We sell building kits to families, and our retail buyers keep asking for one with a brain. I'd like a programmable robot on wheels that a child of eight or up builds from a construction kit and drives from a phone, or runs on a program they've put together themselves. It needs character, so a head and arms, and it should stand at least 230 mm tall. Finished, it has to fit a shelf space 300 mm high, 210 wide and 210 deep, and weigh under 800 g with cells in. Building it takes no tools. The pieces must join the kits we already sell: 10 mm grid, 7.5 mm round holes, cross-shaped axles 7.15 mm across with 2.2 mm arms.

It plays indoors, on hard floors and short carpet, at 0.15 m/s or better on fresh cells. It should notice a wall ahead so a program can react. Children will slam it from full ahead to full reverse, and it mustn't fall over. They'll also shove it along by hand with the power off, and that mustn't break anything. Power is 4.5 V from ordinary AA cells, like the rest of our range. Allow 2 W on average and give me three hours of play. It has to pass the toy safety standards, EN 71 and EN IEC 62115.

We'll take 30,000 a year. The contract maker is a toy moulder with its own toolroom. Every new shape is another mould for them to build, so make shapes earn their keep in more than one place. They have only a short hand-assembly bench, enough for the electrical units; the child does the rest.

---

**Keeping a tall robot on its feet**

The hard demand is a robot over 230 mm tall that survives a slammed reversal. Falling over decides the layout, so I start there.

A self-balancing robot on two wheels drops as soon as it's switched off. Two driven wheels under an upright torso, with arms for props, is better but still weak. I estimate the centre of mass 110 mm up. If the body stands straight, that centre is at 116 mm but only about 7 mm ahead of the wheel axle, and 9.81 × 7/116 = 0.6 m/s² tips it backward. So I lean the whole torso 18 degrees forward and let it rest on its arms, like an ape on its knuckles. The centre moves to about 33 mm ahead of the axle, and tipping now takes 9.81 × 33/110 = 2.9 m/s². A castor under the torso's front edge would stand only some 25 mm ahead of the axle, and the robot would fall on its face. At the ends of the arms the castors touch down 105 to 125 mm ahead, depending on how they have swung.

This limits the speed. Stopped dead from v in reverse, the body must not rise over its wheels. The centre would have to climb from 110 to 116.7 mm, so v²/2 must stay below 9.81 × 0.0067, which gives 0.36 m/s. I aim for 0.25 m/s. The controller also ramps each start and reversal over 0.3 s: 0.5/0.3 = 1.7 m/s², under the 2.9.

**Two motors between the walls**

A 65 mm wheel at 0.25 m/s turns at 74 rpm. A size 130 motor runs at 8,000 rpm, so I need 108:1. Two planetary stages of 6:1 and a bevel pair of 3:1 give exactly that. The planetary stages alone would give 0.75 m/s, far over the limit.

The finished gearmotor is 88 mm long and 29.8 mm square. Laid across the robot, one alone is longer than the 70 mm between the side walls. Stood upright, two fit side by side behind the chest, and the bevel pair turns the drive out through the wall. The output sits 40 mm above the wheel axle, and two 40-tooth gears of module 1 bridge that distance at 1:1.

On short carpet I allow a drag of 0.15 of the weight. 7 N × 0.15 / 2 × 32.5 mm = 17 mN·m a side, against 40 rated and 130 at the current limit. At the rated torque, with half lost in the gears, the motor gives 40/(108 × 0.5) = 0.74 mN·m. That is 15 % of its 5 mN·m stall, so the speed falls to about 0.21 m/s, less what the electronics drop.

The bevel pinion has the hardest life. At the 2.6 mN·m that the motor's current limit allows, its teeth see 2.6 × 36 / 3.1 mm = 30 N before losses. It is PA6, with teeth shifted out, thickened and rounded at the root; the mating wheel is thinned to suit. Its journal runs in the ring gear's nose, which also takes its thrust. Ring gear, planets, carriers and motor press together into one closed cartridge, so the bench lays the bevel wheel into a clear PC case half, then this single unit, and closes it with four screws. Suns, carriers and rings are acetal and planets are PA6, so each mesh in the case runs on unlike plastics, in silicone grease.

Each side has two wheels on a 90 mm cross axle of PA6. They centre 35 mm outside the wall's mid-plane, so one hole in the wall can't hold the axle straight. A rod pegged into the belly frame gives a second bearing 30 mm inboard. Even if only the outer tyre touches the floor, bending at the wall is 2.6 N × 37 mm = 96 N·mm, or about 5 MPa in the cross section. Hubs are ABS; tyres are TPE, stretched on and keyed by six ribs, because drive torque could creep a smooth tyre round its rim.

**Arms that prop**

Each arm hangs on the shoulder axle. An axle alone is a hinge, so a bent brace and a three-hole link close a triangle. If one castor, swung forward, takes the whole front load while the robot brakes, that is 0.69 × (9.81 × 33 + 1.7 × 110)/125 = 2.8 N, 81 mm from the shoulder. The link then carries 2.8 × 81/21 = 11 N, and the brace sees only a few MPa. The pins in that triangle are 7.45 mm, to fill their holes; the pins that must turn freely are 7.15 mm.

At the wrist, a plug bears on the arm's end and carries the weight. Each castor has 10 mm of trail and rolls on two of the 40-tooth gears. That saves a mould, at the price of some rattle on tiles.

When the robot is lifted, the wrists want to sag. Left free, they would drop 50 degrees and the torso would then stand almost straight: 9.81 × 16.5/115 = 1.4 m/s² would tip it, and a reversal makes 1.7. So a second plug of the same shape, in the arm's rail, catches the forearm's long link after 9 degrees. Even if the wrists stay down there, the torso leans 15 degrees and tipping takes 9.81 × 29/111.5 = 2.6 m/s². The centre would still have to climb 5.2 mm after a dead stop, which allows 0.32 m/s.

**Joints a child can make**

Screws are out, and snaps everywhere would be hard to undo. I use pegs and slit acetal pins. Pegs are 0.18 mm tight on two ribs, and axle sockets pinch by the same amount with sprung fingers. With 0.045 mm of tolerance on each piece the grip runs from 0.09 to 0.27 mm. I estimate 10 to 22 N to push one home, still to be tested. Short pins are 7.7 mm free and close into the 7.5 mm holes; forty of them hold the robot together.

Frames, rods and links are ABS, 9.8 mm thick but for one flat link, leaving 0.2 mm between neighbours. At 30,000 sets moulding is the obvious process. The moulds part at mid-thickness, so holes taper from both faces, and three-cornered pockets between holes keep the walls even. Slides form the cross holes and sockets. Shapes repeat: six long links, six short ones, five cross-holed rods, and eight large gears that serve as drive gears and rollers.

**Power, eyes and wires**

Three cells average about 3.6 V as they run down, so 2 W is 0.56 A, and three hours take 1.7 Ah. AA alkalines give some 1.5 Ah at that current, so about 2.7 hours. Three lie in an ABS box high between the walls. A tool-operated captive M2 screw holds the door. The board behind the clear front carries the main switch, a 1.1 A resettable fuse, reverse-polarity protection, the radio and a twin motor bridge, with a resettable fuse for each motor that opens on a stall.

Pushed by hand, the motors become generators: 4.5 V per 0.25 m/s, so some 18 V at 1 m/s. A 5.6 V Zener diode clamps the supply.

For the head I choose a 40 kHz ultrasonic pair over infrared, which dark furniture swallows. A stay locks the head's angle. Three leads plug in under the box, and none crosses a moving joint. The motor plugs are 3.0 mm and the head's 3.5 mm, too thin to stay in a mains socket.

**Building and mending**

The bench makes two gearmotors, the head and the battery box. The child stacks each side wall, pins on posts, links and a motor, then closes the walls on chest, box and head. Base rods and belly follow, then axles, gears and wheels, then braces and arms, and last the three plugs. Everything the child builds is meant to come apart again by hand; the pull this takes is to be measured, above all on the barbed brace pins, whose ramps must be eased if they hold too well.

**What the brief gets**

- Height: met, about 263 mm, over 230 and under 300.
- Width: met, 190 mm over the wheel axles, under 210.
- Length: met, about 184 mm with a castor at its worst angle, under 210.
- Mass under 800 g: met on paper. I budget 600 g; adding up the pieces gives nearer 690 g, which I use for the loads. To be weighed.
- Fit with existing kits: met by size, with 7.5 mm holes on a 10 mm grid and cross axles of 7.15 mm with 2.2 mm arms.
- No tools to build: all joints push together, but children of eight must try the 22 N, and the grip must come down if they can't manage it; only the battery door needs a screwdriver.
- Speed: 0.25 m/s unloaded, about 0.2 m/s at rated torque; to be tested on carpet.
- Slammed reversal: holds by the sums above, with the wrists up or sagging on their plugs; to be tested, since the sums rest on an estimated centre of mass.
- Pushing by hand: the supply is clamped, but the Zener's heat and the stress in the bevel pinion's teeth have to be worked out; the bevel pinion is to be tested.
- Three hours at 2 W: likely missed, at about 2.7; to be tested. This must be settled before release: may we ask families for 2 Ah rechargeable cells, good for about 3.6? They give 3.6 V, not 4.5, which leaves 0.25 × (3.6/4.5 − 0.15) = 0.16 m/s at rated torque, less what the electronics drop, so the 0.15 must be tested on them too.
- Noticing a wall: to be tested. The head looks about 14 degrees upward, so it may miss low things; if it does, the stay must be moved to tip it down.
- Phone and own programs: open. The board has the radio, but the app and the firmware aren't part of this model.
- Shapes used more than once: met for 35 of the 42 moulded ones. The chest cover, the flat link and five housings serve once; I still have to check whether a long link can replace the flat one.
- Hand-assembly bench: it gets only the electrical units, but 60,000 gearmotors a year have to be timed.
- EN 71 and EN IEC 62115: designed for, to be tested. The drive gears mesh in the open, with up to 130/20 = 6.5 N at the teeth, so they need a finger guard, or proof that they can do without.

One weak spot has to go before release. Each half of a shoulder arch hangs on one peg, so the arches aren't handles. Children will lift it by them all the same and may drop it on a foot, so either arch must hold the whole robot. That need is missed: snatched up at twice its weight, the robot pulls with 2 × 0.69 × 9.81 = 14 N, and a peg that goes home at 10 N may let go at about as much. Still to be worked out are a joint that locks both halves to the shoulder, and a way for the load to pass on down the wall without hanging on pegs alone. The model that follows doesn't have this yet.

Both places are to be tested: the arches by a pull, once they lock, and the wrists by lifting, setting down and slamming the robot.

design.py (build123d, millimetres) builds the pieces and their assembly, and ends with product, the parts list, where each made piece names the folder of its shop programs. Its other words: bodies: what moves as one, the first standing still; joins: how the copies of a body hold; joints: a tree, each at 0 in the pose drawn; holds_by: the pair that keeps a setting, or hand, or load; flexible: thin and springy; stops: copies that meet at the end of a range; loops: pins that close a linkage; couples: gears, screws, belts and cables; rolls: how it runs on the floor; springs: their two ends; cables: drawn only; order: each copy with the way it comes from, and how far; show: about six seconds of the product at work; set: formed after fitting; along: threaded on before the wire is fixed; yearly: how many are made in a year; spec: the ratings, loads, sizes and flows of such a product; turn: leaves its place by turning; drives: what moves each axis; tolerances: datums, sizes and fits that matter, by piece. Part 1 of 3:

FILE: design.py
"""Programmable wheeled robot, built from a construction kit: two driven twin wheels, two braced arms on castors, an ultrasonic head."""

from functools import cache
from math import acos, asin, atan, atan2, cos, degrees, hypot, pi, radians, sin, sqrt, tan

from build123d import *


# The kit's standard faces
PITCH = 10
GAP = 0.2  # between neighbours on the grid
THICK = PITCH - GAP
HALF = THICK / 2
WALL = 1.3
HOLE, MOUTH, MOUTH_DEPTH = 7.5, 8.2, 0.9
GRIP, GRIP_TOLERANCE = 0.18, 0.045  # pegs and axle sockets spring aside by this much; with the tolerance on both pieces, by 0.09 to 0.27
PLAY, FLANK_PLAY, SLIDE = 0.25, 0.1, 0.08  # running fits; beside an axle's arms in a socket; round an axle where a socket only guides it
PRESS = 0.1  # fits that the factory presses together for good
PEG_LENGTH, PEG_BORE, COLLAR = 5, 5, 8
PEG_ROOT, PEG_TIP, PEG_RIB, PEG_FORK = 7.45, 7.15, 1.6, 3.6
LAND = 1.5  # the length of a rib's or a finger's crest
SOCKET_DEPTH = 8.6
AXLE, AXLE_ARM = 7.15, 2.2
DRAFT, BORE_DRAFT, MOUTH_DRAFT, SHUT_OFF, LEAD_IN = 0.6, 0.8, 2, 3, 0.4

# Rods, frames and links
POCKET_WIDTH, POCKET_TIP, POCKET_FLOOR = 3.3, 1.6, 1  # the three-cornered pockets between holes
TUBE, SADDLE_DEPTH = 9.6, 2.4  # a cross hole's tube, and the pocket that it shows in
END_RECESS, END_RECESS_DEPTH, END_PANEL_DEPTH = 7.3, 2, 0.2
FRAME_HOLES, LONG_FRAME_HOLES = 5, 10
FRAME_SPAN = (FRAME_HOLES - 1) * PITCH
SMOOTH_EDGE, BLIND_DEPTH = 4, 7
ARM_HOLES, ARM_WINDOW = 13, (3.4, 2.8)
ARCH_RADIUS, ARCH_SIDE_HOLE, ARCH_HALF_ANGLE = FRAME_SPAN / 2, 15, 45
ARCH_TIP = 17  # a flat for the gate on the bent rod's top edge
ARCH_POCKET = (6.3, 15.5)  # cores the bent rod's plain end from below
FLAT_THICK = 4.8
BRACE_STRAIGHT, BRACE_FINGER, BRACE_BEND, BRACE_TEETH = 42, 40, 35, 22

# Chest cover
CHEST_HALF_WIDTH, CHEST_RISE, CHEST_LUG_Y, CHEST_FACE_Y = 24.9, 31, 40, 20
CHEST_WALL, CHEST_RAIL, CHEST_SLOT, CHEST_EDGE, CHEST_GUSSET = 2, 4.4, 5.5, 6, 16
CHEST_POCKETS = [[(side * y, z) for y, z in corners] for side in (-1, 1) for corners in (
    [(35.9, 4.4), (39.8, 5.5), (35.2, 12.4)], [(13.4, 34.6), (15, 32.6), (16.6, 34.6)], [(13.4, 27.4), (15, 29.4), (16.6, 27.4)], [(23.8, 27.4), (27.2, 27.4), (25.2, 30.2)])]

# Gears and axles
MODULE, BIG_TEETH, SMALL_TEETH = 1, 40, 20
BACKLASH, DEDENDUM = 0.4, 1.4  # the teeth run free while the wheel's axle tilts in its hole
ROLLER_RADIUS = MODULE * (BIG_TEETH + 2) / 2
GEAR_BACK, GEAR_SPUR, GEAR_BEVEL = 1, 3.3, 0.7  # hub proud of the back, straight part of the teeth, their scale at the front
GEAR_RING, GEAR_DISH, GEAR_WEB, GEAR_HUB, GEAR_WINDOW = 28.6, 25.4, (5.8, 7.6), 13.2, 11.2
SOCKET_SLEEVE, FINGER, FINGER_SLIT = 9.2, 3.8, 2.4  # an axle socket ends in two sprung fingers
CRANK_RADII, CRANK_BOSS, CRANK_HOLE = (8, 9, 11, 10), 6, 3.8
WHEEL_AXLE, LONG_AXLE, SHORT_AXLE, LOCK_LENGTH = 90, 70, 30, 4.8
AXLE_FORK = 4.5
SHORT_PIN, LONG_PIN, PLUG_HEAD, PLUG_HEAD_LENGTH = THICK, 16.8, 9, 8
SPRING_PIN, PIN_COLLAR, PIN_BORE, PIN_SLIT = HOLE + 0.2, 8.1, 4.9, 1.2  # a friction pin is a slit tube that springs shut
PIVOT_BORE, PIN_SLOT, BARB_LAND, BRACE_PIN = 4.7, (2.2, 7.5), 0.15, 7.45

# Wheels
WHEEL_RADIUS, TYRE_WIDTH, TYRE_SHOULDER, BEAD_WIDTH = 32.5, 18, 30, 3
BEAD_RIBS, TREAD_FACETS, TYRE_STRETCH = 72, 10, 0.022
RIM_RADIUS, RIM_WALL, RIM_BACK, RIM_START, RIM_FLANGE = 26.8, 2, 2.5, 4.5, 28.8
RIM_KEYS, RIM_KEY = 6, 3
HUB_SLEEVE, HUB_GROOVE, HUB_GROOVE_TOP = 10, 13.2, 10.5  # frees the socket from the boss
HUB_MOUTH, HUB_MOUTH_DEPTH = 8, 3
HUB_BOSS, BOSS_PROUD, BLADES, BLADE_SPAN, BLADE_THICK = 8.2, 2.2, 3, 50, 2
BLADE_PLANE = Plane(Pos(Z=7) * Rot(X=20))  # a blade's back

# Screws of the three electric units: 2.2 mm, thread-forming
SCREW, SCREW_HEAD, SHORT_SCREW, LONG_SCREW = 2.2, 4.2, 8, 9.5
PILOT, PC_PILOT, CLEARANCE, SCREW_BOSS, SCREW_WELL = 1.75, 1.9, 2.4, 4.6, 4.8
SHELL = 2
LEAD, GROMMET_HOLE, BOARD = 3, 5, 1.6

# Head: z forward from the axis of its lugs
EYE_Y, HEAD_FACE, HEAD_SEAM, HEAD_BACK = 13.5, 28.5, 12, -14
HEAD_FRONT_RADIUS, HEAD_BACK_RADIUS, HEAD_FACE_RADIUS, HEAD_CHAMFER, HEAD_WAIST = 15.6, 15, 12.3, 4, 11.8
EYE_MOUTH, EYE_DEPTH, TRANSDUCER, TRANSDUCER_LENGTH = 19.4, 4.5, 12.6, 9.5
HEAD_SCREW_X, HEAD_SEAT, HEAD_LIP, HEAD_LEAD_Y = 8, 1.7, 1.5, -20
SENSOR_BOARD_RADIUS, SENSOR_BOARD_Z = 11.5, HEAD_FACE - EYE_DEPTH - TRANSDUCER_LENGTH
LUG_FACE, LUG_BLEND = 24.9, 1
PH_PINS, PH_PITCH, PH_DEPTH, PH_THICK, PH_INSIDE, PH_OUTSIDE, PH_Y = 4, 2, 6, 4.5, 4.85, 2, -21  # JST PH, top entry, inside the head
PH_WIDTH = (PH_PINS - 1) * PH_PITCH + 3.9

# Gearmotor, 36:1 in two planetary stages and 3:1 in a bevel pair, all in silicone grease: z along the output, y along the motor
CASE_HALF, CASE_TOP, CASE_WALL, CASE_SCREW_X = 14.9, 73, 1.5, 10.8
CASE_SCREWS = [(CASE_SCREW_X, -CASE_SCREW_X), (CASE_SCREW_X, CASE_TOP - 4.4)]
CASE_SEAT, CASE_SPIGOT, CASE_PILOT, CASE_SOCKETS, CASE_RIB = 3.3, 1.2, 7.2, [(-PITCH, PITCH), (PITCH, PITCH)], 1.5
SUN_TEETH, PLANET_TEETH, RING_TEETH, PLANETS = 9, 18, 45, 3
FINE_MODULE, FINE_ANGLE, FINE_BACKLASH, SHIFT = 0.5, 25, 0.12, 0.25  # the suns are shifted out, planets and rings in
ORBIT = FINE_MODULE * (SUN_TEETH + PLANET_TEETH) / 2
PLANET_PIN, PLANET_WIDTH, CARRIER, CARRIER_THICK, END_PLAY = 2.6, 4, 18, 2.5, 0.2
STAGE = CARRIER_THICK + PLANET_WIDTH + 3 * END_PLAY
STAGE_Y, RING_SIDE, RING_CORNER, RING_FLOOR = 19.7, 26, 5.5, 2
DOWEL, DOWEL_LENGTH, DOWEL_RADIUS = 2, 2.5, 13.9
BEVEL_MODULE, PINION_TEETH, CROWN_TEETH = 0.7, 10, 30
BEVEL_SHIFT, BEVEL_THICKER, BEVEL_FILLET = 0.3, 0.15, 0.25  # the pinion's teeth are shifted out and thickened, the wheel's shifted in and thinned; the pinion's roots are round
PINION_TOE, PINION_HEEL, THRUST_COLLAR, JOURNAL, SQUARE = 7.4, 11, 7, 4.7, 3.1
NOSE, NOSE_Y, NOSE_RIB_Y = 8.6, 11.7, 13  # the ring gear's nose is the pinion's bearing, and its face takes the pinion's thrust
THRUST_GAP = 0.05  # on the side to which the bevel teeth push; the end play lies on the other
CROWN_RADIUS, CROWN_BACK, SLEEVE, SLEEVE_SEAT, SLEEVE_BEARING = 10.8, 6.4, 10.5, (3, 5.9), CASE_HALF - 4
STAGE_RATIO, BEVEL_RATIO = 1 + RING_TEETH / SUN_TEETH, CROWN_TEETH // PINION_TEETH
MOTOR_RPM, MOTOR_Y = 8000, STAGE_Y + 2 * STAGE + RING_FLOOR
CAN, CAN_FLATS, CAN_LENGTH, CAN_NOSE, CAN_TAIL, SHAFT, SHAFT_LENGTH = 20, 15, 25, (6, 1.6), (10, 2), 2, 8  # size 130 motor
TAG_X, SHAFT_FLAT, SHAFT_STEP, SHAFT_GRIP = 7.5, 1.7, 2.5, 0.06
SUN_SEAT = STAGE + RING_FLOOR - SHAFT_STEP - CARRIER_THICK - END_PLAY  # the pinion is pressed on up to the step of the shaft's flat
SUN_WIDTH = PLANET_WIDTH + END_PLAY

# Battery box: y up, z back from its front
BOX_HALF, BOX_HEIGHT, BOX_DEPTH, BOX_CORNER, BOX_SLOPE = 24.8, 82, 28.5, 4, 4.5
BOX_LUG_HOLES, BOX_LUG_Y, BOX_LUG_FACE = (44, 54, 64, 74), 59, 34.9
KEEPER, KEEPER_TOP, KEEPER_LENGTH = 10, 31, 5  # the half-round boss under which the door's tongue hooks
BAY_Y, BAY_LENGTH, BAY_HALF, BAY_FLOOR = 44.2, 56.2, 22.5, 11  # for three IEC R6 (AA) cells
CELL, CELL_LENGTH, CELL_PITCH = 14.3, 50.3, 15
CELL_Z = BAY_FLOOR + CELL / 2
DOOR_Z, DOOR_TOP, DOOR_SCREW_Y, TONGUE = BOX_DEPTH - SHELL, BAY_Y + BAY_LENGTH / 2 + SHELL, 5.2, 10
LEDGE = 1.5  # ties the bay's upper wall to the roof, on both sides of the door's tongue
DOOR_SCREW, DOOR_SCREW_LENGTH, INSERT, RETAINER = 2, 6, (3, 4), (4.5, 0.5)  # a captive M2 screw in a brass heat-set insert, for a 3 mm hole
DOOR_SEAT, DOOR_PAD, DOOR_PAD_Z = DOOR_Z + 0.1, 6.8, DOOR_Z - 1.6
INSERT_Z = DOOR_PAD_Z - RETAINER[1]
BOX_SCREWS, BOX_SEAT = [(x * CELL_PITCH / 2, y) for x in (-1, 1) for y in (30.5, 56.5)], BAY_FLOOR - 0.5
CONTROL_BOARD, CONTROL_BOARD_Z, BOARD_NOTCHES = (44, 76), 4.2, ((12, 71.5), (-19.5, 24))  # the notches pass the two supply wires
BOARD_TOP = CONTROL_BOARD_Z + BOARD
SUPPLY_AT, SUPPLY_SOCKET, SUPPLY_PITCH = (-5, 66.5), (4.5, 4.2, 1.55), 1.2  # Molex Pico-EZmate, on the side toward the pane
SWITCH_AT, SWITCH, SLIDER, SWITCH_TRAVEL = (3, 77), (11, 4, 3.6), (3, 8, 2), 4  # the main switch, behind the slot in the top
STRIP, CONTACT_WIDTH, CONTACT_HEIGHT, CONTACT_SLOT = 0.4, 13, 13.3, 1
DIMPLE, DIMPLE_HEIGHT, BRIDGE_DIMPLES = 1.6, 1.1, (-CELL_PITCH / 2, CELL_PITCH / 2)
SPRING, SPRING_WIRE, SPRING_COILS, SPRING_FREE = 5, 0.5, 3, 6.5  # 3 to 6 N, from the shortest cell to the longest
SPRING_FITTED = BAY_LENGTH - CELL_LENGTH - 2 * STRIP - DIMPLE_HEIGHT
TAIL_WIDTH, TAIL_LENGTH, TAIL_HOLE, TAIL_HOLE_Y, TAIL_RADIUS = 3, 4.4, 1.2, -3.1, 0.4
JACK_Y, JACK_WIDTH, JACK_LENGTH, JACK_NOSE = 2.5, 7, 11.2, 2.8
DC_JACK, SENSOR_JACK = (7, 3, 9.5), (5, 3.5, 14)  # height, barrel, barrel's length: DC 3.0 x 1.1, and a four-pole 3.5 mm jack; both are too thin to stay in a mains socket (EN IEC 62115)
PLUG_GRIP, PLUG_GRIP_LENGTH, PLUG_LENGTH = 7.5, 16, 24
SOCKETS = {"left": (-17, DC_JACK), "sensor": (0, SENSOR_JACK), "right": (17, DC_JACK)}  # x, kind

# The model, in the torso's own frame: x to its left, v back from its front face, u up from its underside
SIDES = {1: "left", -1: "right"}
INNER_X, WALL_X, BRACE_X, FOREARM_X, ARM_X, MOTOR_X = 30, 40, 50, 60, 70, 20
BEARING_X = 10  # each wheel axle runs in its wall and in a rod that is pegged into the belly frame
FRONT_V, MIDDLE_V, BACK_V, NECK_V = 5, 25, 45, 15
BASE_U, AXLE_U, TIE_U, OUTPUT_U, BELT_U = 5, 15, 35, 55, 62.5
LONG_FRAME_U, POST_U, CHEST_U, SHOULDER_U, CAP_U, CROWN_U, BOX_U = 65, 85, 125, 155, 165, 215, 91
SWIVEL = {1: 3, -1: -47}
SHOULDER_AXLE_END = {1: 95, -1: 85}
OUTPUT_TURN, WHEEL_TURN, ROLLER_TURN = 144, 22.5, {1: 54, -1: 0}


# Sketches and features that many pieces share

def rect(width, height, radius=0, at=(0, 0)):
    with BuildSketch() as sketch:
        with Locations(at):
            RectangleRounded(width, height, radius) if radius else Rectangle(width, height)
    return sketch.sketch


def disc(diameter, at=(0, 0)):
    with BuildSketch() as sketch:
        with Locations(at):
            Circle(diameter / 2)
    return sketch.sketch


def oval(span, width, at=(0, 0), angle=0):
    with BuildSketch() as sketch:
        with Locations(at):
            SlotCenterToCenter(span, width, rotation=angle)
    return sketch.sketch


def outline(*points):
    area = sum(a[0] * b[1] - a[1] * b[0] for a, b in zip(points, points[1:] + points[:1]))
    with BuildSketch() as sketch:
        Polygon(*(points if area > 0 else points[::-1]), align=None)
    return sketch.sketch


def polar(radius, angle):
    return radius * cos(radians(angle)), radius * sin(radians(angle))


def cross(over=0, flanks=0):
    """The kit's axle section, larger all round by over, and its arms wider still by flanks."""
    with BuildSketch() as sketch:
        Rectangle(2 * AXLE, AXLE_ARM + over + flanks)
        Rectangle(AXLE_ARM + over + flanks, 2 * AXLE)
        Circle((AXLE + over) / 2, mode=Mode.INTERSECT)
    return sketch.sketch


def prism(sketch, start, end, draft=DRAFT, mode=Mode.ADD, plane=Plane.XY):
    """Extrudes a sketch from height start to end over a plane, narrowing by the draft as it goes."""
    solid = extrude(sketch, amount=abs(end - start), taper=draft, mode=Mode.PRIVATE)
    solid = solid.mirror(Plane.XY) if end < start else solid
    return add(solid.moved(plane.location * Pos(Z=start)), mode=mode)


def turned(*profile, mode=Mode.ADD, plane=Plane.XY):
    """Revolves a profile of (radius, height) about a plane's normal."""
    solid = revolve(Plane.XZ * outline(*profile), Axis.Z, mode=Mode.PRIVATE)
    return add(solid.moved(plane.location), mode=mode)


def slope(length, angle=DRAFT):
    return length * tan(radians(angle))


def hole_radius(depth):
    """A kit hole's radius at a depth below its face."""
    return HOLE / 2 - slope(depth - MOUTH_DEPTH, BORE_DRAFT)


def kit_hole(depth, plane=Plane.XY):
    """A kit hole with its stepped mouth, down from the plane."""
    seat = MOUTH / 2 - slope(MOUTH_DEPTH, MOUTH_DRAFT)
    turned((0, 1), (MOUTH / 2 + slope(1, MOUTH_DRAFT), 1), (seat, -MOUTH_DEPTH), (HOLE / 2, -MOUTH_DEPTH), (hole_radius(depth), -depth), (0, -depth), mode=Mode.SUBTRACT, plane=plane)


@cache
def peg(length=PEG_LENGTH):
    """A kit peg, solid. Its collar bottoms in the other piece's mouth; it touches the hole with two ribs only, along y."""
    seat, shoulder = GAP + MOUTH_DEPTH, PEG_LENGTH - 2 * LEAD_IN
    crest = [(hole_radius(z - GAP) + GRIP / 2, z) for z in (shoulder - LAND, shoulder)]
    tip = [(PEG_TIP / 2, z) for z in sorted({PEG_LENGTH - LEAD_IN, length - LEAD_IN})]
    with BuildPart() as piece:
        turned((0, seat), (HOLE / 2, seat), *crest, (PEG_TIP / 2 - LEAD_IN, PEG_LENGTH), (0, PEG_LENGTH))
        prism(rect(PEG_RIB, COLLAR), 0, PEG_LENGTH, 0, Mode.INTERSECT)
        turned((0, -0.3), (COLLAR / 2, -0.3), (COLLAR / 2, seat), (PEG_ROOT / 2, seat), *tip, (PEG_TIP / 2 - 0.3, length), (0, length))
    return piece.part


def kit_peg(foot, along, hollow=True):
    """A peg that lies in the parting, its ribs up and down. They press a hollow peg oval, and that is its spring."""
    plane = Plane(foot, x_dir=Vector(along).cross(Vector(0, 0, 1)), z_dir=along)
    add(peg().moved(plane.location))
    if hollow:
        prism(disc(PEG_BORE), PEG_LENGTH, GAP, BORE_DRAFT, Mode.SUBTRACT, plane)


def facing(origin, normal):
    return Plane(origin, z_dir=normal)


def row(count, start=(0, 0), angle=0):
    return [(start[0] + polar(k * PITCH, angle)[0], start[1] + polar(k * PITCH, angle)[1]) for k in range(count)]


def holes_and_pockets(holes, half=HALF, plain=()):
    """In the upper half of a rod or frame: kit holes, and pockets on both sides between each two neighbours."""
    with Locations(*holes):
        kit_hole(half + 1, Plane.XY.offset(half))
    pairs = [(a, b) for a in holes for b in holes if a < b and hypot(a[0] - b[0], a[1] - b[1]) < 1.3 * PITCH and a not in plain and b not in plain]
    corner = outline((-POCKET_WIDTH / 2, HALF - WALL), (0, POCKET_TIP), (POCKET_WIDTH / 2, HALF - WALL))
    if pairs:
        with Locations(*[Pos((a[0] + b[0]) / 2, (a[1] + b[1]) / 2) * Rot(Z=degrees(atan2(b[1] - a[1], b[0] - a[0])) + side) for a, b in pairs for side in (0, 180)]):
            prism(corner, half, POCKET_FLOOR, 1, Mode.SUBTRACT)


@cache
def saddle(length, neighbours):
    """The pocket over a cross hole that runs along y: it lays that hole's tube bare."""
    with BuildPart() as pocket:
        prism(rect(length, THICK - 2 * WALL), HALF, HALF - SADDLE_DEPTH, 1)
        Cylinder(TUBE / 2, THICK, rotation=(90, 0, 0), mode=Mode.SUBTRACT)
        for x in neighbours:
            prism(disc(THICK + 0.1, (x, 0)), 0, HALF + 1, mode=Mode.SUBTRACT)
    return pocket.part


def frame_holes(across, along):
    xs, top = [(k - (across - 1) / 2) * PITCH for k in range(across)], (along - 1) * PITCH
    return [(x, y) for x in xs for y in range(0, top + 1, PITCH) if x in (xs[0], xs[-1]) or y in (0, top)]


def frame_blank(across, along):
    """The upper half of a frame."""
    width, length = (across - 1) * PITCH, (along - 1) * PITCH
    prism(rect(width + THICK, length + THICK, 0.3, (0, length / 2)), 0, HALF)
    prism(rect(width - THICK - 2 * slope(HALF), length - THICK - 2 * slope(HALF), 0.3, (0, length / 2)), 0, HALF, -DRAFT, Mode.SUBTRACT)


def frame_ends(along):
    """Two pegs on a frame's top, two sockets in its foot."""
    for x in (-FRAME_SPAN / 2, FRAME_SPAN / 2):
        kit_peg((x, (along - 1) * PITCH + HALF, 0), (0, 1, 0))
        kit_hole(SOCKET_DEPTH, facing((x, -HALF, 0), (0, -1, 0)))


def involute(module, teeth, backlash, angle):
    """Half a tooth's thickness, in degrees, at a radius."""
    pitch = module * teeth / 2
    base, roll = pitch * cos(radians(angle)), lambda a: tan(a) - a
    return lambda radius: degrees((pi * module - backlash) / (4 * pitch) + roll(radians(angle)) - roll(acos(min(base / radius, 1))))


def toothed(teeth, flank):
    """A gear's outline from three (radius, half angle) points of a flank, root first; a tooth points along x."""
    with BuildSketch() as sketch:
        with BuildLine():
            for k in range(teeth):
                middle, step = 360 * k / teeth, 360 / teeth
                rising, falling = [polar(r, middle - a) for r, a in flank], [polar(r, middle + a) for r, a in flank[::-1]]
                ThreePointArc(*rising)
                Line(rising[-1], falling[0])
                ThreePointArc(*falling)
                Line(falling[-1], polar(flank[0][0], middle + step - flank[0][1]))
        make_face()
    return sketch.sketch


@cache
def spur(module, teeth, backlash=BACKLASH, angle=20, tip=1, root=DEDENDUM, size=1):
    half, pitch = involute(module, teeth, backlash, angle), module * teeth / 2
    return toothed(teeth, [(r * size, half(r)) for r in (pitch - root * module, pitch, pitch + tip * module)])


def between(lower, z0, upper, z1, mode=Mode.ADD):
    loft([Pos(Z=z0) * lower, Pos(Z=z1) * upper], ruled=True, mode=mode)


def mouth_chamfer(z, way, across):
    """A lead-in for an axle, from the face at z."""
    turned((0, z), (across / 2 + LEAD_IN, z), (across / 2 - 0.2, z + way * 0.6), (0, z + way * 0.6), mode=Mode.SUBTRACT)


def axle_guide(start, mouth):
    """A sliding seat for a kit axle, which opens with draft to its mouth."""
    wider = SLIDE + 2 * slope(abs(mouth - start))
    between(cross(SLIDE, FLANK_PLAY), start, cross(wider, FLANK_PLAY), mouth, Mode.SUBTRACT)
    mouth_chamfer(mouth, 1 if mouth < start else -1, AXLE + wider)


def ring_groove(inner, outer, start, end):
    """Frees a socket's sleeve from the hub round it."""
    lean = slope(end - start)
    turned((inner / 2, start), (outer / 2, start), (outer / 2 - lean, end), (inner / 2 + lean, end), mode=Mode.SUBTRACT)


def sprung_socket(tips, mouth):
    """An axle's socket in a free sleeve. A slit makes two fingers of the sleeve's lower end, and their tips pinch the arms that lie along x."""
    tight, crest, root = cross(-GRIP, GRIP + FLANK_PLAY), tips + LEAD_IN + LAND, tips + FINGER
    prism(tight, tips, crest, 0, Mode.SUBTRACT)
    between(tight, crest, cross(SLIDE, FLANK_PLAY), root, Mode.SUBTRACT)
    axle_guide(root, mouth)
    mouth_chamfer(tips, 1, AXLE - GRIP)
    prism(rect(FINGER_SLIT, HUB_SLEEVE + 0.4), tips, root, 0, Mode.SUBTRACT)


# The kit's building pieces

def frame(along):
    with BuildPart() as piece:
        frame_blank(FRAME_HOLES, along)
        holes_and_pockets([(x, y) for x, y in frame_holes(FRAME_HOLES, along) if y or abs(x) < FRAME_SPAN / 2])
        mirror(about=Plane.XY)
        frame_ends(along)
    return piece.part


def make_square_frame():
    return frame(FRAME_HOLES)


def make_long_frame():
    return frame(LONG_FRAME_HOLES)


def make_shoulder_frame():
    """A square frame with one smooth, round-edged face, in which only the four middle holes open."""
    side = FRAME_SPAN / 2
    through = [(0, 0), (0, FRAME_SPAN), (-side, side), (side, side)]
    with BuildPart() as piece:
        frame_blank(FRAME_HOLES, FRAME_HOLES)
        mirror(about=Plane.XY)
        edge = side + HALF - slope(HALF)
        with BuildSketch(mode=Mode.PRIVATE) as section:
            with Locations((0, -HALF)):
                Rectangle(2 * edge + 2 * slope(HALF) + 0.02, 2 * THICK + 0.02)
            fillet(section.vertices().group_by(Axis.Y)[-1], SMOOTH_EDGE)
        prism(section.sketch, PITCH, -FRAME_SPAN - PITCH, 0, Mode.INTERSECT, Plane.XZ)
        with Locations(*through[2:]):
            prism(disc(THICK - 0.1), 0, HALF)
        with Locations(*through):
            kit_hole(THICK, Plane.XY.offset(HALF))
        with Locations(*[(x, y) for x, y in frame_holes(FRAME_HOLES, FRAME_HOLES) if y or abs(x) < side]):
            kit_hole(BLIND_DEPTH, facing((0, 0, -HALF), (0, 0, -1)))
        frame_ends(FRAME_HOLES)
    return piece.part


def make_bent_rod():
    """A quarter of a ring, astride the x axis; two of them, end to end, make an arch."""
    inner, outer, lean, tip = ARCH_RADIUS - HALF, ARCH_RADIUS + HALF, slope(HALF), GAP / sqrt(2)
    foot = Plane(Rot(Z=-ARCH_HALF_ANGLE) * Pos(ARCH_RADIUS, GAP / 2) * Rot(X=90))
    with BuildPart() as piece:
        turned((inner, 0), (outer, 0), (outer - lean, HALF), (inner + lean, HALF))
        prism(outline((tip, 0), *[(2 * outer + tip, side * 2 * outer) for side in (-1, 1)]), 0, THICK, mode=Mode.INTERSECT)
        prism(rect(4 * outer, 2 * outer, 0, (0, ARCH_TIP - outer)), 0, THICK, mode=Mode.INTERSECT)
        holes_and_pockets([polar(ARCH_RADIUS, ARCH_SIDE_HOLE - ARCH_HALF_ANGLE)])
        with Locations(Rot(Z=-90) * Pos(0, ARCH_RADIUS - 0.2)):
            add(saddle(7, ()), mode=Mode.SUBTRACT)
        mirror(about=Plane.XY)
        kit_hole(THICK + 1, facing((outer, 0, 0), (1, 0, 0)))
        with BuildPart(mode=Mode.SUBTRACT):
            prism(rect(ARCH_POCKET[1] - ARCH_POCKET[0], THICK - 2 * WALL, 0.5, (sum(ARCH_POCKET) / 2, 0)), inner / 2, outer, 1, plane=Plane.YZ)
            Cylinder(outer - 1.6, THICK, mode=Mode.INTERSECT)
        add(peg().moved(foot.location * Rot(Z=90)))
        with Locations(Rot(Z=-ARCH_HALF_ANGLE) * Pos(ARCH_RADIUS, -PEG_LENGTH)):  # forks the peg into two sprung prongs
            for face in (-HALF, HALF):
                prism(rect(PEG_FORK, 2 * PEG_LENGTH - GAP, 0.8), face, 0, 1, Mode.SUBTRACT)
    return piece.part


@cache
def end_recess():
    """The recess in a rod's end, across which its first tube stands."""
    with BuildPart() as recess:
        prism(disc(END_RECESS), 0.1, -END_RECESS_DEPTH, 1, plane=facing((-HALF, 0, 0), (-1, 0, 0)))
        Cylinder(TUBE / 2, THICK, mode=Mode.SUBTRACT)
    return recess.part


def rod(count):
    with BuildPart() as piece:
        prism(rect((count - 1) * PITCH + THICK, THICK, 0.3, ((count - 1) * PITCH / 2, 0)), 0, HALF)
        holes_and_pockets(row(count))
        mirror(about=Plane.XY)
        add(end_recess(), mode=Mode.SUBTRACT)
        prism(disc(END_RECESS), 0.1, -END_PANEL_DEPTH, SHUT_OFF, Mode.SUBTRACT, facing(((count - 1) * PITCH + HALF, 0, 0), (1, 0, 0)))
    return piece.part


def make_long_rod():
    return rod(9)


def make_short_rod():
    return rod(5)


def link(count, thick=THICK):
    with BuildPart() as piece:
        prism(oval((count - 1) * PITCH, THICK + 0.1, ((count - 1) * PITCH / 2, 0)), 0, thick / 2)
        holes_and_pockets(row(count), thick / 2)
        mirror(about=Plane.XY)
    return piece.part


def make_long_link():
    return link(7)


def make_short_link():
    return link(3)


def make_flat_link():
    return link(7, FLAT_THICK)


def cross_rod(count):
    """A rod whose holes run along z and y in turn, with a peg on one end."""
    with BuildPart() as piece:
        length = (count - 1) * PITCH
        prism(rect(length + THICK, THICK, 0.3, (length / 2, 0)), 0, HALF)
        holes_and_pockets(row(count)[::2])
        with Locations(*row(count)[1::2]):
            add(saddle(1.4 * PITCH, (-PITCH, PITCH)), mode=Mode.SUBTRACT)
        mirror(about=Plane.XY)
        with Locations(*row(count)[1::2]):
            for side in (-1, 1):
                kit_hole(HALF + 1, facing((0, side * HALF, 0), (0, side, 0)))
        kit_peg((length + HALF, 0, 0), (1, 0, 0))
    return piece.part


def make_wrist_rod():
    return cross_rod(5)


def make_roller_holder():
    return cross_rod(3)


def make_arm_frame():
    """3 x 13 holes; in its rails they run along z and x in turn."""
    top = (ARM_HOLES - 1) * PITCH
    crosswise = [(x, y) for x, y in frame_holes(3, ARM_HOLES) if y // PITCH % 2]
    with BuildPart() as piece:
        frame_blank(3, ARM_HOLES)
        holes_and_pockets([hole for hole in frame_holes(3, ARM_HOLES) if hole not in crosswise])
        with Locations(*[Pos(hole) * Rot(Z=90) for hole in crosswise]):
            add(saddle(1.4 * PITCH, (-PITCH, PITCH)), mode=Mode.SUBTRACT)
        mirror(about=Plane.XY)
        for side in (-1, 1):
            with Locations(*[(x, y) for x, y in crosswise if x * side > 0]):
                kit_hole(THICK + 1, facing((side * HALF, 0, 0), (side, 0, 0)))
            kit_peg((side * PITCH, top + HALF, 0), (0, 1, 0), hollow=False)
        prism(rect(ARM_WINDOW[1], ARM_WINDOW[0], 0.4, (top + HALF + PEG_LENGTH / 2, 0)), -2 * PITCH, 2 * PITCH, 0, Mode.SUBTRACT, Plane.YZ)
    return piece.part


def make_brace():
    """The kit's gripper finger: a bent link with a toothed end."""
    bend = (BRACE_STRAIGHT, 0)
    middle = (BRACE_STRAIGHT + polar(BRACE_FINGER / 2, BRACE_BEND)[0], polar(BRACE_FINGER / 2, BRACE_BEND)[1])
    with BuildPart() as piece:
        loft([Pos(Z=z) * spur(MODULE, BRACE_TEETH, backlash, size=size) for z, backlash, size in ((0, 0.1, 1), (2, 0.3, 0.995), (HALF, 0.6, 0.9))], ruled=True)
        turned((HALF + 0.6, HALF), (7, HALF), (6.9, POCKET_FLOOR), (HALF + 0.7, POCKET_FLOOR), mode=Mode.SUBTRACT)
        with BuildSketch(mode=Mode.PRIVATE) as bar:
            add(oval(BRACE_STRAIGHT, THICK + 0.1, (BRACE_STRAIGHT / 2, 0)))
            add(oval(BRACE_FINGER, THICK + 0.1, middle, BRACE_BEND))
        prism(bar.sketch, 0, HALF)
        holes_and_pockets(row(4) + row(5, bend, BRACE_BEND), plain=[(0, 0)])
        mirror(about=Plane.XY)
    return piece.part


def chest_profile(inset=0):
    """The chest's outline from the side, as (y, z): round the lugs and the ends of the face."""
    with BuildSketch() as sketch:
        with BuildLine():
            Polyline((-CHEST_LUG_Y, 0), (CHEST_LUG_Y, 0), (CHEST_FACE_Y, CHEST_RISE), (-CHEST_FACE_Y, CHEST_RISE), close=True)
        make_face()
        offset(amount=HALF - inset)
    return sketch.sketch


def make_chest():
    """A three-faced cover: z forward from the axis of its lugs."""
    face, rail = CHEST_RISE + HALF, CHEST_RISE - HALF
    slot_x, lug_x, floor = CHEST_HALF_WIDTH - CHEST_RAIL - CHEST_SLOT / 2, CHEST_HALF_WIDTH - THICK, rail - 1.5
    run = (CHEST_LUG_Y - CHEST_FACE_Y) / CHEST_RISE
    inside = lambda z: (CHEST_LUG_Y - run * z + (HALF - CHEST_WALL - 0.1) * hypot(1, run), z)
    under = [inside(floor), inside(CHEST_GUSSET), (CHEST_LUG_Y - HALF + 0.1, 0), (CHEST_LUG_Y - HALF + 0.3, -PITCH)]
    with BuildPart() as piece:
        prism(chest_profile(), 0, CHEST_HALF_WIDTH, 0, plane=Plane.YZ)
        with BuildPart(mode=Mode.SUBTRACT):
            prism(rect(2 * (lug_x - SHELL), 3 * CHEST_LUG_Y), floor, face)
            prism(rect(2 * lug_x, 3 * CHEST_LUG_Y), -HALF, floor)
            prism(chest_profile(CHEST_WALL), -PITCH, CHEST_HALF_WIDTH, 0, Mode.INTERSECT, Plane.YZ)
        prism(outline(*under, *[(-y, z) for y, z in under[::-1]]), 0, CHEST_HALF_WIDTH, 0, Mode.SUBTRACT, Plane.YZ)
        prism(rect(2 * lug_x + 1, 3 * CHEST_LUG_Y), -HALF, CHEST_EDGE, SHUT_OFF, Mode.SUBTRACT)
        for side in (-1, 1):
            prism(rect(CHEST_SLOT, 2 * CHEST_FACE_Y, 0, (slot_x, side * (CHEST_FACE_Y + PITCH / 2 + GAP))), face, rail, mode=Mode.SUBTRACT)
            kit_hole(THICK + 1, facing((CHEST_HALF_WIDTH, side * CHEST_LUG_Y, 0), (1, 0, 0)))
            for y in (PITCH, 2 * PITCH):
                kit_hole(CHEST_RAIL + 1, facing((CHEST_HALF_WIDTH, side * y, CHEST_RISE), (1, 0, 0)))
        for corners in CHEST_POCKETS:
            prism(outline(*corners), CHEST_HALF_WIDTH, CHEST_HALF_WIDTH - 3, 1, Mode.SUBTRACT, Plane.YZ)
        mirror(about=Plane.YZ)
        prism(disc(THICK + 0.6), face - 1, rail)
        with Locations((-2 * PITCH, 0), (0, 0), (2 * PITCH, 0)):
            kit_hole(THICK + 2, Plane.XY.offset(face))
    return piece.part


def make_large_gear():
    """Spur teeth that run on into a bevel, a dished front with four crank holes, a ribbed back; windows round the socket leave it thin walls."""
    shoulder, (web_back, web_front) = GEAR_BACK + GEAR_SPUR, GEAR_WEB
    with BuildPart() as piece:
        prism(spur(MODULE, BIG_TEETH), GEAR_BACK, shoulder, 0)
        between(spur(MODULE, BIG_TEETH), shoulder, spur(MODULE, BIG_TEETH, size=GEAR_BEVEL), THICK - 0.3)
        prism(disc(GEAR_RING), web_back, THICK)
        prism(disc(GEAR_DISH), THICK, web_front, 2, Mode.SUBTRACT)
        with BuildPart(mode=Mode.SUBTRACT):
            turned((0, 0), (17, 0), (16.9, shoulder - 0.8), (14.6, web_back), (0, web_back))
            with PolarLocations(0, 8, 22.5):
                prism(rect(13, 1.2, 0, (12, 0)), web_back, GEAR_BACK + 0.5, mode=Mode.SUBTRACT)
        prism(disc(GEAR_HUB), web_front, 0)
        cranks = [polar(radius, 90 * k) for k, radius in enumerate(CRANK_RADII)]
        with Locations(*cranks):
            prism(disc(CRANK_BOSS), web_back, THICK - 0.1)
            prism(disc(CRANK_HOLE), THICK, web_back, 0, Mode.SUBTRACT)
        with BuildSketch(mode=Mode.PRIVATE) as window:
            Circle(GEAR_WINDOW / 2)
            with Locations((AXLE_ARM, AXLE_ARM)):
                Rectangle(PITCH, PITCH, align=Align.MIN, mode=Mode.INTERSECT)
        with PolarLocations(0, 4):
            prism(window.sketch, 0, web_front, mode=Mode.SUBTRACT)
        ring_groove(SOCKET_SLEEVE, GEAR_WINDOW + 0.1, 0, FINGER)
        sprung_socket(0, web_front)
        prism(rect(FINGER_SLIT, GEAR_WINDOW), web_front, FINGER, 0, Mode.SUBTRACT)
    return piece.part


def make_small_gear():
    with BuildPart() as piece:
        prism(spur(MODULE, SMALL_TEETH), GEAR_BACK, 5, 0)
        loft([Pos(Z=z) * spur(MODULE, SMALL_TEETH, size=size) for z, size in ((5, 1), (7.6, 0.87), (THICK, 0.62))], ruled=True)
        turned((0, GEAR_BACK), (7.4, GEAR_BACK), (7.2, 5), (0, 5), mode=Mode.SUBTRACT)
        prism(disc(SOCKET_SLEEVE + 0.1), 5, 0)
        prism(disc(THICK), THICK, THICK - 1.5, 2, Mode.SUBTRACT)
        sprung_socket(0, THICK - 1.5)
    return piece.part


def sector(inner, outer, span):
    with BuildSketch() as sketch:
        Circle(outer)
        Circle(inner, mode=Mode.SUBTRACT)
        add(outline((0, 0), polar(2 * outer, -span / 2), polar(2 * outer, span / 2)), mode=Mode.INTERSECT)
    return sketch.sketch


@cache
def under_blade():
    """The room behind a blade, drafted toward the hub's back."""
    with BuildPart() as room:
        prism(sector(HUB_BOSS - 0.4, RIM_RADIUS - RIM_WALL + 0.1, 2 * BLADE_SPAN), -BOSS_PROUD, TYRE_WIDTH)
        prism(Pos(X=-2.6) * outline((0, 0), *[polar(2 * RIM_RADIUS, side * BLADE_SPAN / 2) for side in (-1, 1)]), -BOSS_PROUD, TYRE_WIDTH, SHUT_OFF, Mode.INTERSECT)
        split(bisect_by=BLADE_PLANE, keep=Keep.BOTTOM)
    return room.part


def make_hub():
    """A rim on three pitched blades."""
    tip = TYRE_WIDTH + GAP - BOSS_PROUD
    seat, inside = RIM_START + 1.5, RIM_RADIUS - RIM_WALL
    with BuildPart() as blade:
        prism(sector(HUB_BOSS - 1, inside + 0.5, BLADE_SPAN), 0, TYRE_WIDTH, 0)
        split(bisect_by=BLADE_PLANE, keep=Keep.TOP)
        split(bisect_by=BLADE_PLANE.offset(BLADE_THICK), keep=Keep.BOTTOM)
    with BuildPart() as piece:
        turned((inside - 0.4, RIM_BACK), (inside + 1, RIM_BACK), (inside + 1.1, RIM_START), (RIM_FLANGE, RIM_START), (RIM_FLANGE, seat), (RIM_RADIUS + slope(TYRE_WIDTH - seat), seat),
               (RIM_RADIUS, TYRE_WIDTH - LEAD_IN), (RIM_RADIUS - LEAD_IN, TYRE_WIDTH), (inside + 0.2, TYRE_WIDTH), (inside - 0.2, 13))
        with PolarLocations(RIM_FLANGE, RIM_KEYS, 180 / RIM_KEYS):
            prism(rect(RIM_KEY, RIM_KEY), seat, RIM_START, 1, Mode.SUBTRACT)
        with BuildSketch(Plane.XZ):
            with BuildLine():
                Polyline((5, tip), (0, tip), (0, -BOSS_PROUD), (HUB_BOSS - 0.1, -BOSS_PROUD), (HUB_BOSS, RIM_BACK), (HUB_BOSS - 0.1, 9.5))
                ThreePointArc((HUB_BOSS - 0.1, 9.5), (7.2, 13.4), (5, tip))
            make_face()
        revolve(axis=Axis.Z)
        with PolarLocations(0, BLADES):
            add(blade.part)
            add(under_blade(), mode=Mode.SUBTRACT)
        ring_groove(HUB_SLEEVE, HUB_GROOVE, -BOSS_PROUD, HUB_GROOVE_TOP)
        prism(disc(HUB_MOUTH), tip, tip - HUB_MOUTH_DEPTH, mode=Mode.SUBTRACT)
        sprung_socket(-BOSS_PROUD, tip - HUB_MOUTH_DEPTH)
    return piece.part


def make_tyre():
    """A cone with a ribbed bead and wedge-shaped facets; ribs inside it key into the notches of the hub's flange."""
    seat, bore, flank = RIM_START + 1.5, RIM_RADIUS * (1 - TYRE_STRETCH), WHEEL_RADIUS - 0.6
    with BuildPart() as piece:
        turned((WHEEL_RADIUS - 2, 0), (WHEEL_RADIUS - 0.4, 0), (WHEEL_RADIUS, 0.6), (WHEEL_RADIUS, BEAD_WIDTH - 0.6), (flank, BEAD_WIDTH), (TYRE_SHOULDER + 0.4, TYRE_WIDTH - 1.5), (TYRE_SHOULDER - 1, TYRE_WIDTH),
               (bore, TYRE_WIDTH), (bore + slope(TYRE_WIDTH - seat), seat), (RIM_FLANGE + 0.8, seat))
        with PolarLocations(RIM_FLANGE + 0.5, RIM_KEYS, 180 / RIM_KEYS):
            prism(rect(RIM_KEY + 0.5, RIM_KEY - 0.5), seat, BEAD_WIDTH, 2)
        with PolarLocations(0, BEAD_RIBS, 180 / BEAD_RIBS):
            prism(rect(1, 1, 0, (WHEEL_RADIUS + 0.1, 0)), -1, BEAD_WIDTH, 0, Mode.SUBTRACT)
        facet = Plane((flank - 0.2, 0, BEAD_WIDTH + 0.5), x_dir=(0, 1, 0), z_dir=(cos(radians(10)), 0, sin(radians(10))))
        with PolarLocations(0, TREAD_FACETS):
            prism(outline((-1.5, 0), (1.5, 0), (6, TYRE_WIDTH), (-6, TYRE_WIDTH)), 0, 4, 0, Mode.SUBTRACT, facet)
    return piece.part


def axle(length):
    with BuildPart() as piece:
        prism(cross(), 0, length, 0)
        turned((0, 0), (AXLE / 2 - 0.6, 0), (AXLE / 2 + 0.4, 1), (AXLE / 2 + 0.4, length - 1), (AXLE / 2 - 0.6, length), (0, length), mode=Mode.INTERSECT)
    return piece.part


def make_wheel_axle():
    return axle(WHEEL_AXLE)


def make_long_axle():
    return axle(LONG_AXLE)


def make_short_axle():
    return axle(SHORT_AXLE)


def make_motor_axle():
    """The end that goes into the motor is forked, and its two prongs spring against the socket."""
    crest = (AXLE + SLIDE + GRIP) / 2
    with BuildPart() as piece:
        turned((0, 0), (AXLE / 2 - 0.6, 0), (crest, 1), (crest, 1 + LAND), (AXLE / 2, AXLE_FORK - 1), (AXLE / 2, SHORT_AXLE - 0.6), (AXLE / 2 - 0.6, SHORT_AXLE), (0, SHORT_AXLE))
        prism(cross(1, -1), 0, SHORT_AXLE, 0, Mode.INTERSECT)
        prism(rect(AXLE_ARM, 2 * AXLE_FORK, 0.6), -HALF, HALF, 0, Mode.SUBTRACT, Plane.XZ)
    return piece.part


def make_axle_lock():
    """A ring that two of the axle's arms press oval."""
    with BuildPart() as piece:
        prism(disc(THICK), 0, LOCK_LENGTH)
        prism(cross(-GRIP, GRIP + PLAY), 0, LOCK_LENGTH, 0, Mode.SUBTRACT)
        prism(oval(1, AXLE + PLAY - 1, angle=90), 0, LOCK_LENGTH, 0, Mode.SUBTRACT)
        for z, way in ((0, 1), (LOCK_LENGTH, -1)):
            mouth_chamfer(z, way, AXLE - GRIP)
    return piece.part


def pin(length):
    """A friction pin: slit from end to end, and drawn at its free size. It tapers as the hole does."""
    seat, end = GAP / 2 + MOUTH_DEPTH, length / 2
    tip = SPRING_PIN / 2 - slope(end - LEAD_IN - seat, BORE_DRAFT)
    with BuildPart() as piece:
        turned((PIN_BORE / 2 - slope(end, BORE_DRAFT), 0), (PIN_COLLAR / 2, 0), (PIN_COLLAR / 2, seat), (SPRING_PIN / 2, seat), (tip, end - LEAD_IN), (tip - LEAD_IN, end), (PIN_BORE / 2, end))
        prism(rect(HALF, PIN_SLIT, 0, (-HALF / 2, 0)), 0, end, -1, Mode.SUBTRACT)
        mirror(about=Plane.XY)
    return piece.part


def make_short_pin():
    return pin(SHORT_PIN)


def make_long_pin():
    return pin(LONG_PIN)


def make_stop_plug():
    with BuildPart() as piece:
        add(peg(LONG_PIN / 2).moved(Pos(Z=-GAP / 2)))
        turned((0, 0), (PLUG_HEAD / 2, 0), (PLUG_HEAD / 2, LEAD_IN - PLUG_HEAD_LENGTH), (PLUG_HEAD / 2 - LEAD_IN, -PLUG_HEAD_LENGTH), (0, -PLUG_HEAD_LENGTH))
        for end in (-PLUG_HEAD_LENGTH, LONG_PIN / 2):
            prism(disc(PEG_BORE), end, 0, BORE_DRAFT, Mode.SUBTRACT)
    return piece.part


def snap_pin(diameter):
    """Goes through two pieces; two ramped barbs on each slotted end snap into their far mouths."""
    shaft, barb, end = diameter / 2, COLLAR / 2, PITCH - GAP / 2
    collar, crest = GAP / 2 + MOUTH_DEPTH - 0.1, end - MOUTH_DEPTH + 0.05 + barb - HOLE / 2
    with BuildPart() as piece:
        turned((PIVOT_BORE / 2 - slope(end, BORE_DRAFT), 0), (barb, 0), (barb, collar), (shaft, collar), (shaft, crest - barb + shaft), (barb, crest), (barb, crest + BARB_LAND), (shaft, end), (PIVOT_BORE / 2, end))
        with BuildPart(mode=Mode.SUBTRACT):
            prism(disc(PITCH), end / 2, end, 0)
            prism(oval(COLLAR - diameter + 0.1, diameter + 0.02), 0, end, 0, Mode.SUBTRACT)
        prism(oval(PIN_SLOT[1], PIN_SLOT[0], (0, end - PIN_SLOT[1] / 2 + PIN_SLOT[0] / 2), 90), -HALF, HALF, 0, Mode.SUBTRACT, Plane.XZ)
        mirror(about=Plane.XY)
    return piece.part


def make_pivot_pin():
    """Turns freely."""
    return snap_pin(AXLE)


def make_brace_pin():
    """Fills its holes, so that a triangle of links has no slack."""
    return snap_pin(BRACE_PIN)


def pilot_hole(mouth, floor, at=(0, 0), diameter=PILOT):
    """Cored for a thread-forming screw."""
    prism(disc(diameter + 0.1, at), mouth, floor, BORE_DRAFT, Mode.SUBTRACT)


# The ultrasonic head

def eyes(radius):
    return oval(2 * EYE_Y, 2 * radius, angle=90)


def make_head_front():
    """Two chamfered drums joined by a waist, each with a funnel that leads to its transducer."""
    brow, throat = HEAD_FACE - HEAD_CHAMFER, HEAD_FACE - EYE_DEPTH
    drum, inner = HEAD_FRONT_RADIUS - 0.1, HEAD_FRONT_RADIUS - 2.2
    band = HEAD_SEAM + HEAD_LIP + 1
    with BuildPart() as piece:
        prism(eyes(HEAD_FRONT_RADIUS), HEAD_SEAM, band)
        with Locations((0, -EYE_Y), (0, EYE_Y)):
            turned((0, band), (drum, band), (drum - slope(brow - band, 1), brow), (HEAD_FACE_RADIUS, HEAD_FACE), (0, HEAD_FACE))
        between(rect(2 * drum - 0.4, 2 * EYE_Y), band, rect(2 * HEAD_WAIST, 2 * EYE_Y), HEAD_FACE)
        for side in (-1, 1):
            notch = Plane((side * 6, 0, HEAD_FACE), x_dir=(side * cos(radians(10)), 0, -sin(radians(10))), z_dir=(side * sin(radians(10)), 0, cos(radians(10))))
            prism(outline((-0.5, 0), (7, -7), (7, 7)), 0, 3, 0, Mode.SUBTRACT, notch)
        with Locations((0, -EYE_Y), (0, EYE_Y)):
            turned((0, HEAD_SEAM), (inner, HEAD_SEAM), (inner - 0.2, brow - 1), (inner - 1.8, HEAD_FACE - 3), (0, HEAD_FACE - 3), mode=Mode.SUBTRACT)
        between(rect(2 * inner - 0.2, 2 * EYE_Y), HEAD_SEAM, rect(2 * (HEAD_WAIST - 1.6), 2 * EYE_Y), HEAD_FACE - 3, Mode.SUBTRACT)
        prism(eyes(HEAD_BACK_RADIUS - 0.85), HEAD_SEAM, HEAD_SEAM + HEAD_LIP + GAP, mode=Mode.SUBTRACT)
        bore = TRANSDUCER / 2 + 0.2
        with Locations((0, -EYE_Y), (0, EYE_Y)):
            turned((0, throat - 5), (bore + 1.4, throat - 5), (bore + 1.5, throat - 0.5), (bore + 3.6, HEAD_FACE - 3), (bore + 3.6, HEAD_FACE - 2), (0, HEAD_FACE - 2))
            turned((0, throat - 5), (bore + LEAD_IN, throat - 5), (bore + 0.05, throat - 4.6), (bore, throat), (EYE_MOUTH / 2, HEAD_FACE), (0, HEAD_FACE), mode=Mode.SUBTRACT)
        with Locations((-HEAD_SCREW_X, 0), (HEAD_SCREW_X, 0)):
            prism(rect(SCREW_BOSS + 2, SCREW_BOSS + 0.4, 2), HEAD_FACE - 2.5, SENSOR_BOARD_Z)
            pilot_hole(SENSOR_BOARD_Z, HEAD_FACE - 3)
    return piece.part


def make_head_back():
    """A cup with a three-hole lug on each side. Its shoulder stands clear of the front, so that the screws clamp the board."""
    board = SENSOR_BOARD_Z - BOARD
    with BuildPart() as piece:
        prism(eyes(HEAD_BACK_RADIUS), HEAD_SEAM - GAP, HEAD_BACK)
        fillet(piece.edges().group_by(Axis.Z)[0], 3)
        prism(eyes(HEAD_BACK_RADIUS - 1), HEAD_SEAM - GAP, HEAD_SEAM + HEAD_LIP)
        with BuildPart(mode=Mode.SUBTRACT) as room:
            prism(eyes(HEAD_BACK_RADIUS - SHELL), HEAD_SEAM + HEAD_LIP, HEAD_BACK + SHELL)
            fillet(room.edges().group_by(Axis.Z)[0], 1)
        for side in (-1, 1):
            across = Plane((0, 0, 0), x_dir=(0, 1, 0), z_dir=(side, 0, 0))
            prism(rect(2 * PITCH + THICK + 0.2, THICK + 0.2, 3), HEAD_BACK_RADIUS - 1.2, LUG_FACE, plane=across)
            fillet(piece.edges(Select.NEW), LUG_BLEND)
            for y in (-PITCH, 0, PITCH):
                kit_hole(THICK - 0.2, facing((side * LUG_FACE, y, 0), (side, 0, 0)))
        with PolarLocations(HEAD_SCREW_X, 2):
            rib = HEAD_BACK_RADIUS - HEAD_SCREW_X - 1.5
            prism(disc(SCREW_WELL + 3), HEAD_BACK + 1, board)
            prism(rect(rib, 3.5, 0, (rib / 2, 0)), HEAD_BACK + SHELL, HEAD_SEAM - 1)
            prism(disc(SCREW_WELL + 0.5), HEAD_BACK, board - HEAD_SEAT, mode=Mode.SUBTRACT)
            prism(disc(CLEARANCE), board - HEAD_SEAT, board, 0, Mode.SUBTRACT)
        prism(disc(GROMMET_HOLE, (0, HEAD_LEAD_Y)), HEAD_BACK, HEAD_BACK + SHELL, 0, Mode.SUBTRACT)
    return piece.part


def make_sensor_board():
    with BuildPart() as piece:
        prism(eyes(SENSOR_BOARD_RADIUS), 0, BOARD, 0)
        with Locations((-HEAD_SCREW_X, 0), (HEAD_SCREW_X, 0)):
            Hole(CLEARANCE / 2)
    return piece.part


def make_transducer():
    """An open 40 kHz transducer: a cone behind a ringed guard."""
    front = TRANSDUCER_LENGTH
    with BuildPart() as piece:
        turned((0, 0), (TRANSDUCER / 2, 0), (TRANSDUCER / 2, front), (5.6, front), (5.6, 4), (0.8, 4), (3.6, 7), (3.3, 7), (0, 5))
        for radius in (2, 3.9):
            turned((radius - 0.3, front - 0.8), (radius + 0.3, front - 0.8), (radius + 0.3, front), (radius - 0.3, front))
        with PolarLocations(3.9, 6, 30):
            prism(rect(4, 0.6), front - 0.8, front, 0)
    return piece.part

# The gearmotor

def make_motor_case():
    """One half; two of them, face to face, make a case. z = 0 is their seam."""
    length, middle, floor = CASE_TOP + CASE_HALF, (CASE_TOP - CASE_HALF) / 2, CASE_HALF - CASE_WALL
    foot, top, room = STAGE_Y - END_PLAY - RING_FLOOR - 0.1, MOTOR_Y + 0.1, RING_SIDE / 2 + GAP
    with BuildPart() as piece:
        prism(rect(2 * CASE_HALF, length, 2, (0, middle)), 0, CASE_HALF)
        prism(rect(2 * floor, length - CASE_WALL - SHELL, 2.5, (0, middle - (SHELL - CASE_WALL) / 2)), 0, floor, mode=Mode.SUBTRACT)
        prism(rect(2 * floor + 1, top - foot + CASE_RIB, 0, (0, (foot + top) / 2)), floor + 0.5, room)  # keys the two rings
        for y, z in ((NOSE_RIB_Y, 0), (foot - CASE_RIB / 2, PITCH), (top + CASE_RIB / 2, PITCH), (MOTOR_Y + CAN_LENGTH - 6, 3)):
            prism(rect(2 * floor + 1, CASE_RIB, 0, (0, y)), floor + 0.5, z)
        prism(rect(8, SHELL, 0, (0, MOTOR_Y + CAN_LENGTH + CAN_TAIL[1] + GAP + SHELL / 2)), floor + 0.5, 2)
        along = Plane((0, 0, 0), x_dir=(1, 0, 0), z_dir=(0, 1, 0))
        prism(disc(NOSE + 0.15), NOSE_Y, foot, 0, Mode.SUBTRACT, along)
        prism(can_section(GAP), MOTOR_Y + CAN_LENGTH / 2, MOTOR_Y + CAN_LENGTH, 0, Mode.SUBTRACT, along)
        prism(disc(GROMMET_HOLE), CASE_TOP - SHELL - 1, CASE_TOP, 0, Mode.SUBTRACT, along)
        with Locations(*CASE_SOCKETS):
            prism(disc(THICK + 0.6), floor + 0.5, CASE_HALF - PEG_LENGTH - 1.5)
        prism(rect(2 * CASE_HALF, length, 2, (0, middle)), 0, CASE_HALF, mode=Mode.INTERSECT)
        with Locations(*CASE_SOCKETS):
            kit_hole(PEG_LENGTH, Plane.XY.offset(CASE_HALF))
        prism(disc(SLEEVE + 3.5), floor + 0.5, SLEEVE_BEARING)
        prism(disc(SLEEVE + PLAY), SLEEVE_BEARING, CASE_HALF, 0, Mode.SUBTRACT)
        for x, y in CASE_SCREWS:
            prism(disc(SCREW_BOSS + 1.6, (x, y)), floor + 0.5, 0)
            prism(disc(SCREW_BOSS - 0.4, (x, y)), 0, -CASE_SPIGOT)
            pilot_hole(-CASE_SPIGOT, CASE_PILOT, (x, y), PC_PILOT)
            prism(disc(SCREW_BOSS - 1.4, (x, y)), CASE_HALF, CASE_PILOT + 1.5, 1, Mode.SUBTRACT)
            prism(disc(SCREW_WELL + 2.5, (-x, y)), floor + 0.5, 0)
            prism(disc(SCREW_BOSS - 0.25, (-x, y)), 0, CASE_SPIGOT + 0.1, mode=Mode.SUBTRACT)
            prism(disc(SCREW_WELL, (-x, y)), CASE_HALF, CASE_SEAT, mode=Mode.SUBTRACT)
            prism(disc(CLEARANCE, (-x, y)), 0, CASE_SEAT, 0, Mode.SUBTRACT)
    return piece.part


def can_section(over=0):
    with BuildSketch() as sketch:
        Circle((CAN + over) / 2)
        Rectangle(2 * CAN, CAN_FLATS + over, mode=Mode.INTERSECT)
    return sketch.sketch


def make_motor():
    with BuildPart() as piece:
        prism(can_section(), 0, -CAN_LENGTH, 0)
        prism(disc(CAN_NOSE[0]), 0, CAN_NOSE[1], 0)
        prism(disc(CAN_TAIL[0]), -CAN_LENGTH, -CAN_LENGTH - CAN_TAIL[1], 0)
        with Locations((-TAG_X, 0), (TAG_X, 0)):
            prism(rect(0.4, 2), -CAN_LENGTH, -CAN_LENGTH - 3, 0)
        prism(disc(SHAFT + 0.05), CAN_NOSE[1], -CAN_LENGTH, 0, Mode.SUBTRACT)
    return piece.part


def shaft_section(over=0):
    with BuildSketch() as sketch:
        Circle((SHAFT + over) / 2)
        with Locations((SHAFT_FLAT + over / 2 - 1.5 * SHAFT, 0)):
            Rectangle(2 * SHAFT, 2 * SHAFT, mode=Mode.INTERSECT)
    return sketch.sketch


def make_motor_shaft():
    with BuildPart() as piece:
        prism(disc(SHAFT), 0.2 - CAN_LENGTH, SHAFT_STEP, 0)
        prism(shaft_section(), SHAFT_STEP, SHAFT_LENGTH, 0)
    return piece.part


def fine_gear(teeth, shift, addendum, dedendum=1.25, backlash=FINE_BACKLASH):
    return spur(FINE_MODULE, teeth, backlash - 4 * slope(shift * FINE_MODULE, FINE_ANGLE), FINE_ANGLE, addendum + shift, dedendum - shift)


def bore_chamfer(diameter, z, way, size=0.3):
    turned((0, z), (diameter / 2 + size, z), (diameter / 2, z + way * size), (0, z + way * size), mode=Mode.SUBTRACT)


def end_chamfer(diameter, z, way, size=LEAD_IN):
    """Breaks the tips of teeth, or the rim of a pin, at the end face z."""
    turned((diameter / 2 - size, z), (diameter / 2 + 0.1, z), (diameter / 2 + 0.1, z + way * (size + 0.1)), mode=Mode.SUBTRACT)


def sun(start, end):
    """A sun's teeth, with a lead-in at their lower end."""
    prism(fine_gear(SUN_TEETH, SHIFT, 0.8), start, end, 0)
    end_chamfer(FINE_MODULE * (SUN_TEETH + 2 * (0.8 + SHIFT)), start, 1, 0.6)


def make_sun_pinion():
    with BuildPart() as piece:
        sun(0, SUN_WIDTH)
        prism(shaft_section(-SHAFT_GRIP), 0, SUN_WIDTH, 0, Mode.SUBTRACT)
        turned((0, SUN_SEAT), (SHAFT / 2 + 0.05, SUN_SEAT), (SHAFT / 2 + 0.2, SUN_WIDTH), (0, SUN_WIDTH), mode=Mode.SUBTRACT)
    return piece.part


def make_planet():
    with BuildPart() as piece:
        prism(fine_gear(PLANET_TEETH, -SHIFT, 1), 0, PLANET_WIDTH, 0)
        Hole((PLANET_PIN + GAP) / 2)
        for z, way in ((0, 1), (PLANET_WIDTH, -1)):
            end_chamfer(FINE_MODULE * (PLANET_TEETH + 2 * (1 - SHIFT)), z, way)
            bore_chamfer(PLANET_PIN + GAP, z, way)
    return piece.part


def ring_cup(back, floor, mouth):
    """A square cup with ring teeth from its floor to its mouth, where they have a lead-in."""
    way = 1 if mouth < floor else -1
    prism(rect(RING_SIDE, RING_SIDE, RING_CORNER), back, mouth)
    prism(fine_gear(RING_TEETH, -SHIFT, 1.25, 0.8, -FINE_BACKLASH), floor, mouth, 0, Mode.SUBTRACT)
    bore_chamfer(FINE_MODULE * (RING_TEETH - 2.5), mouth, way, 0.8)


def make_ring_gear():
    """The second stage's ring. Bevel pinion and second carrier, pressed together, are captive on its floor and nose."""
    back, face = -END_PLAY - RING_FLOOR, NOSE_Y - STAGE_Y
    with BuildPart() as piece:
        ring_cup(back, -END_PLAY, STAGE)
        prism(disc(NOSE), back, face, 0)
        prism(disc(JOURNAL + GAP), face, 0, mode=Mode.SUBTRACT)  # tapers as the journal does
        bore_chamfer(JOURNAL + GAP, face, 1)
        with PolarLocations(DOWEL_RADIUS, 4, 45):
            prism(disc(DOWEL), STAGE, STAGE - 2 * DOWEL_LENGTH, 0, Mode.SUBTRACT)
    return piece.part
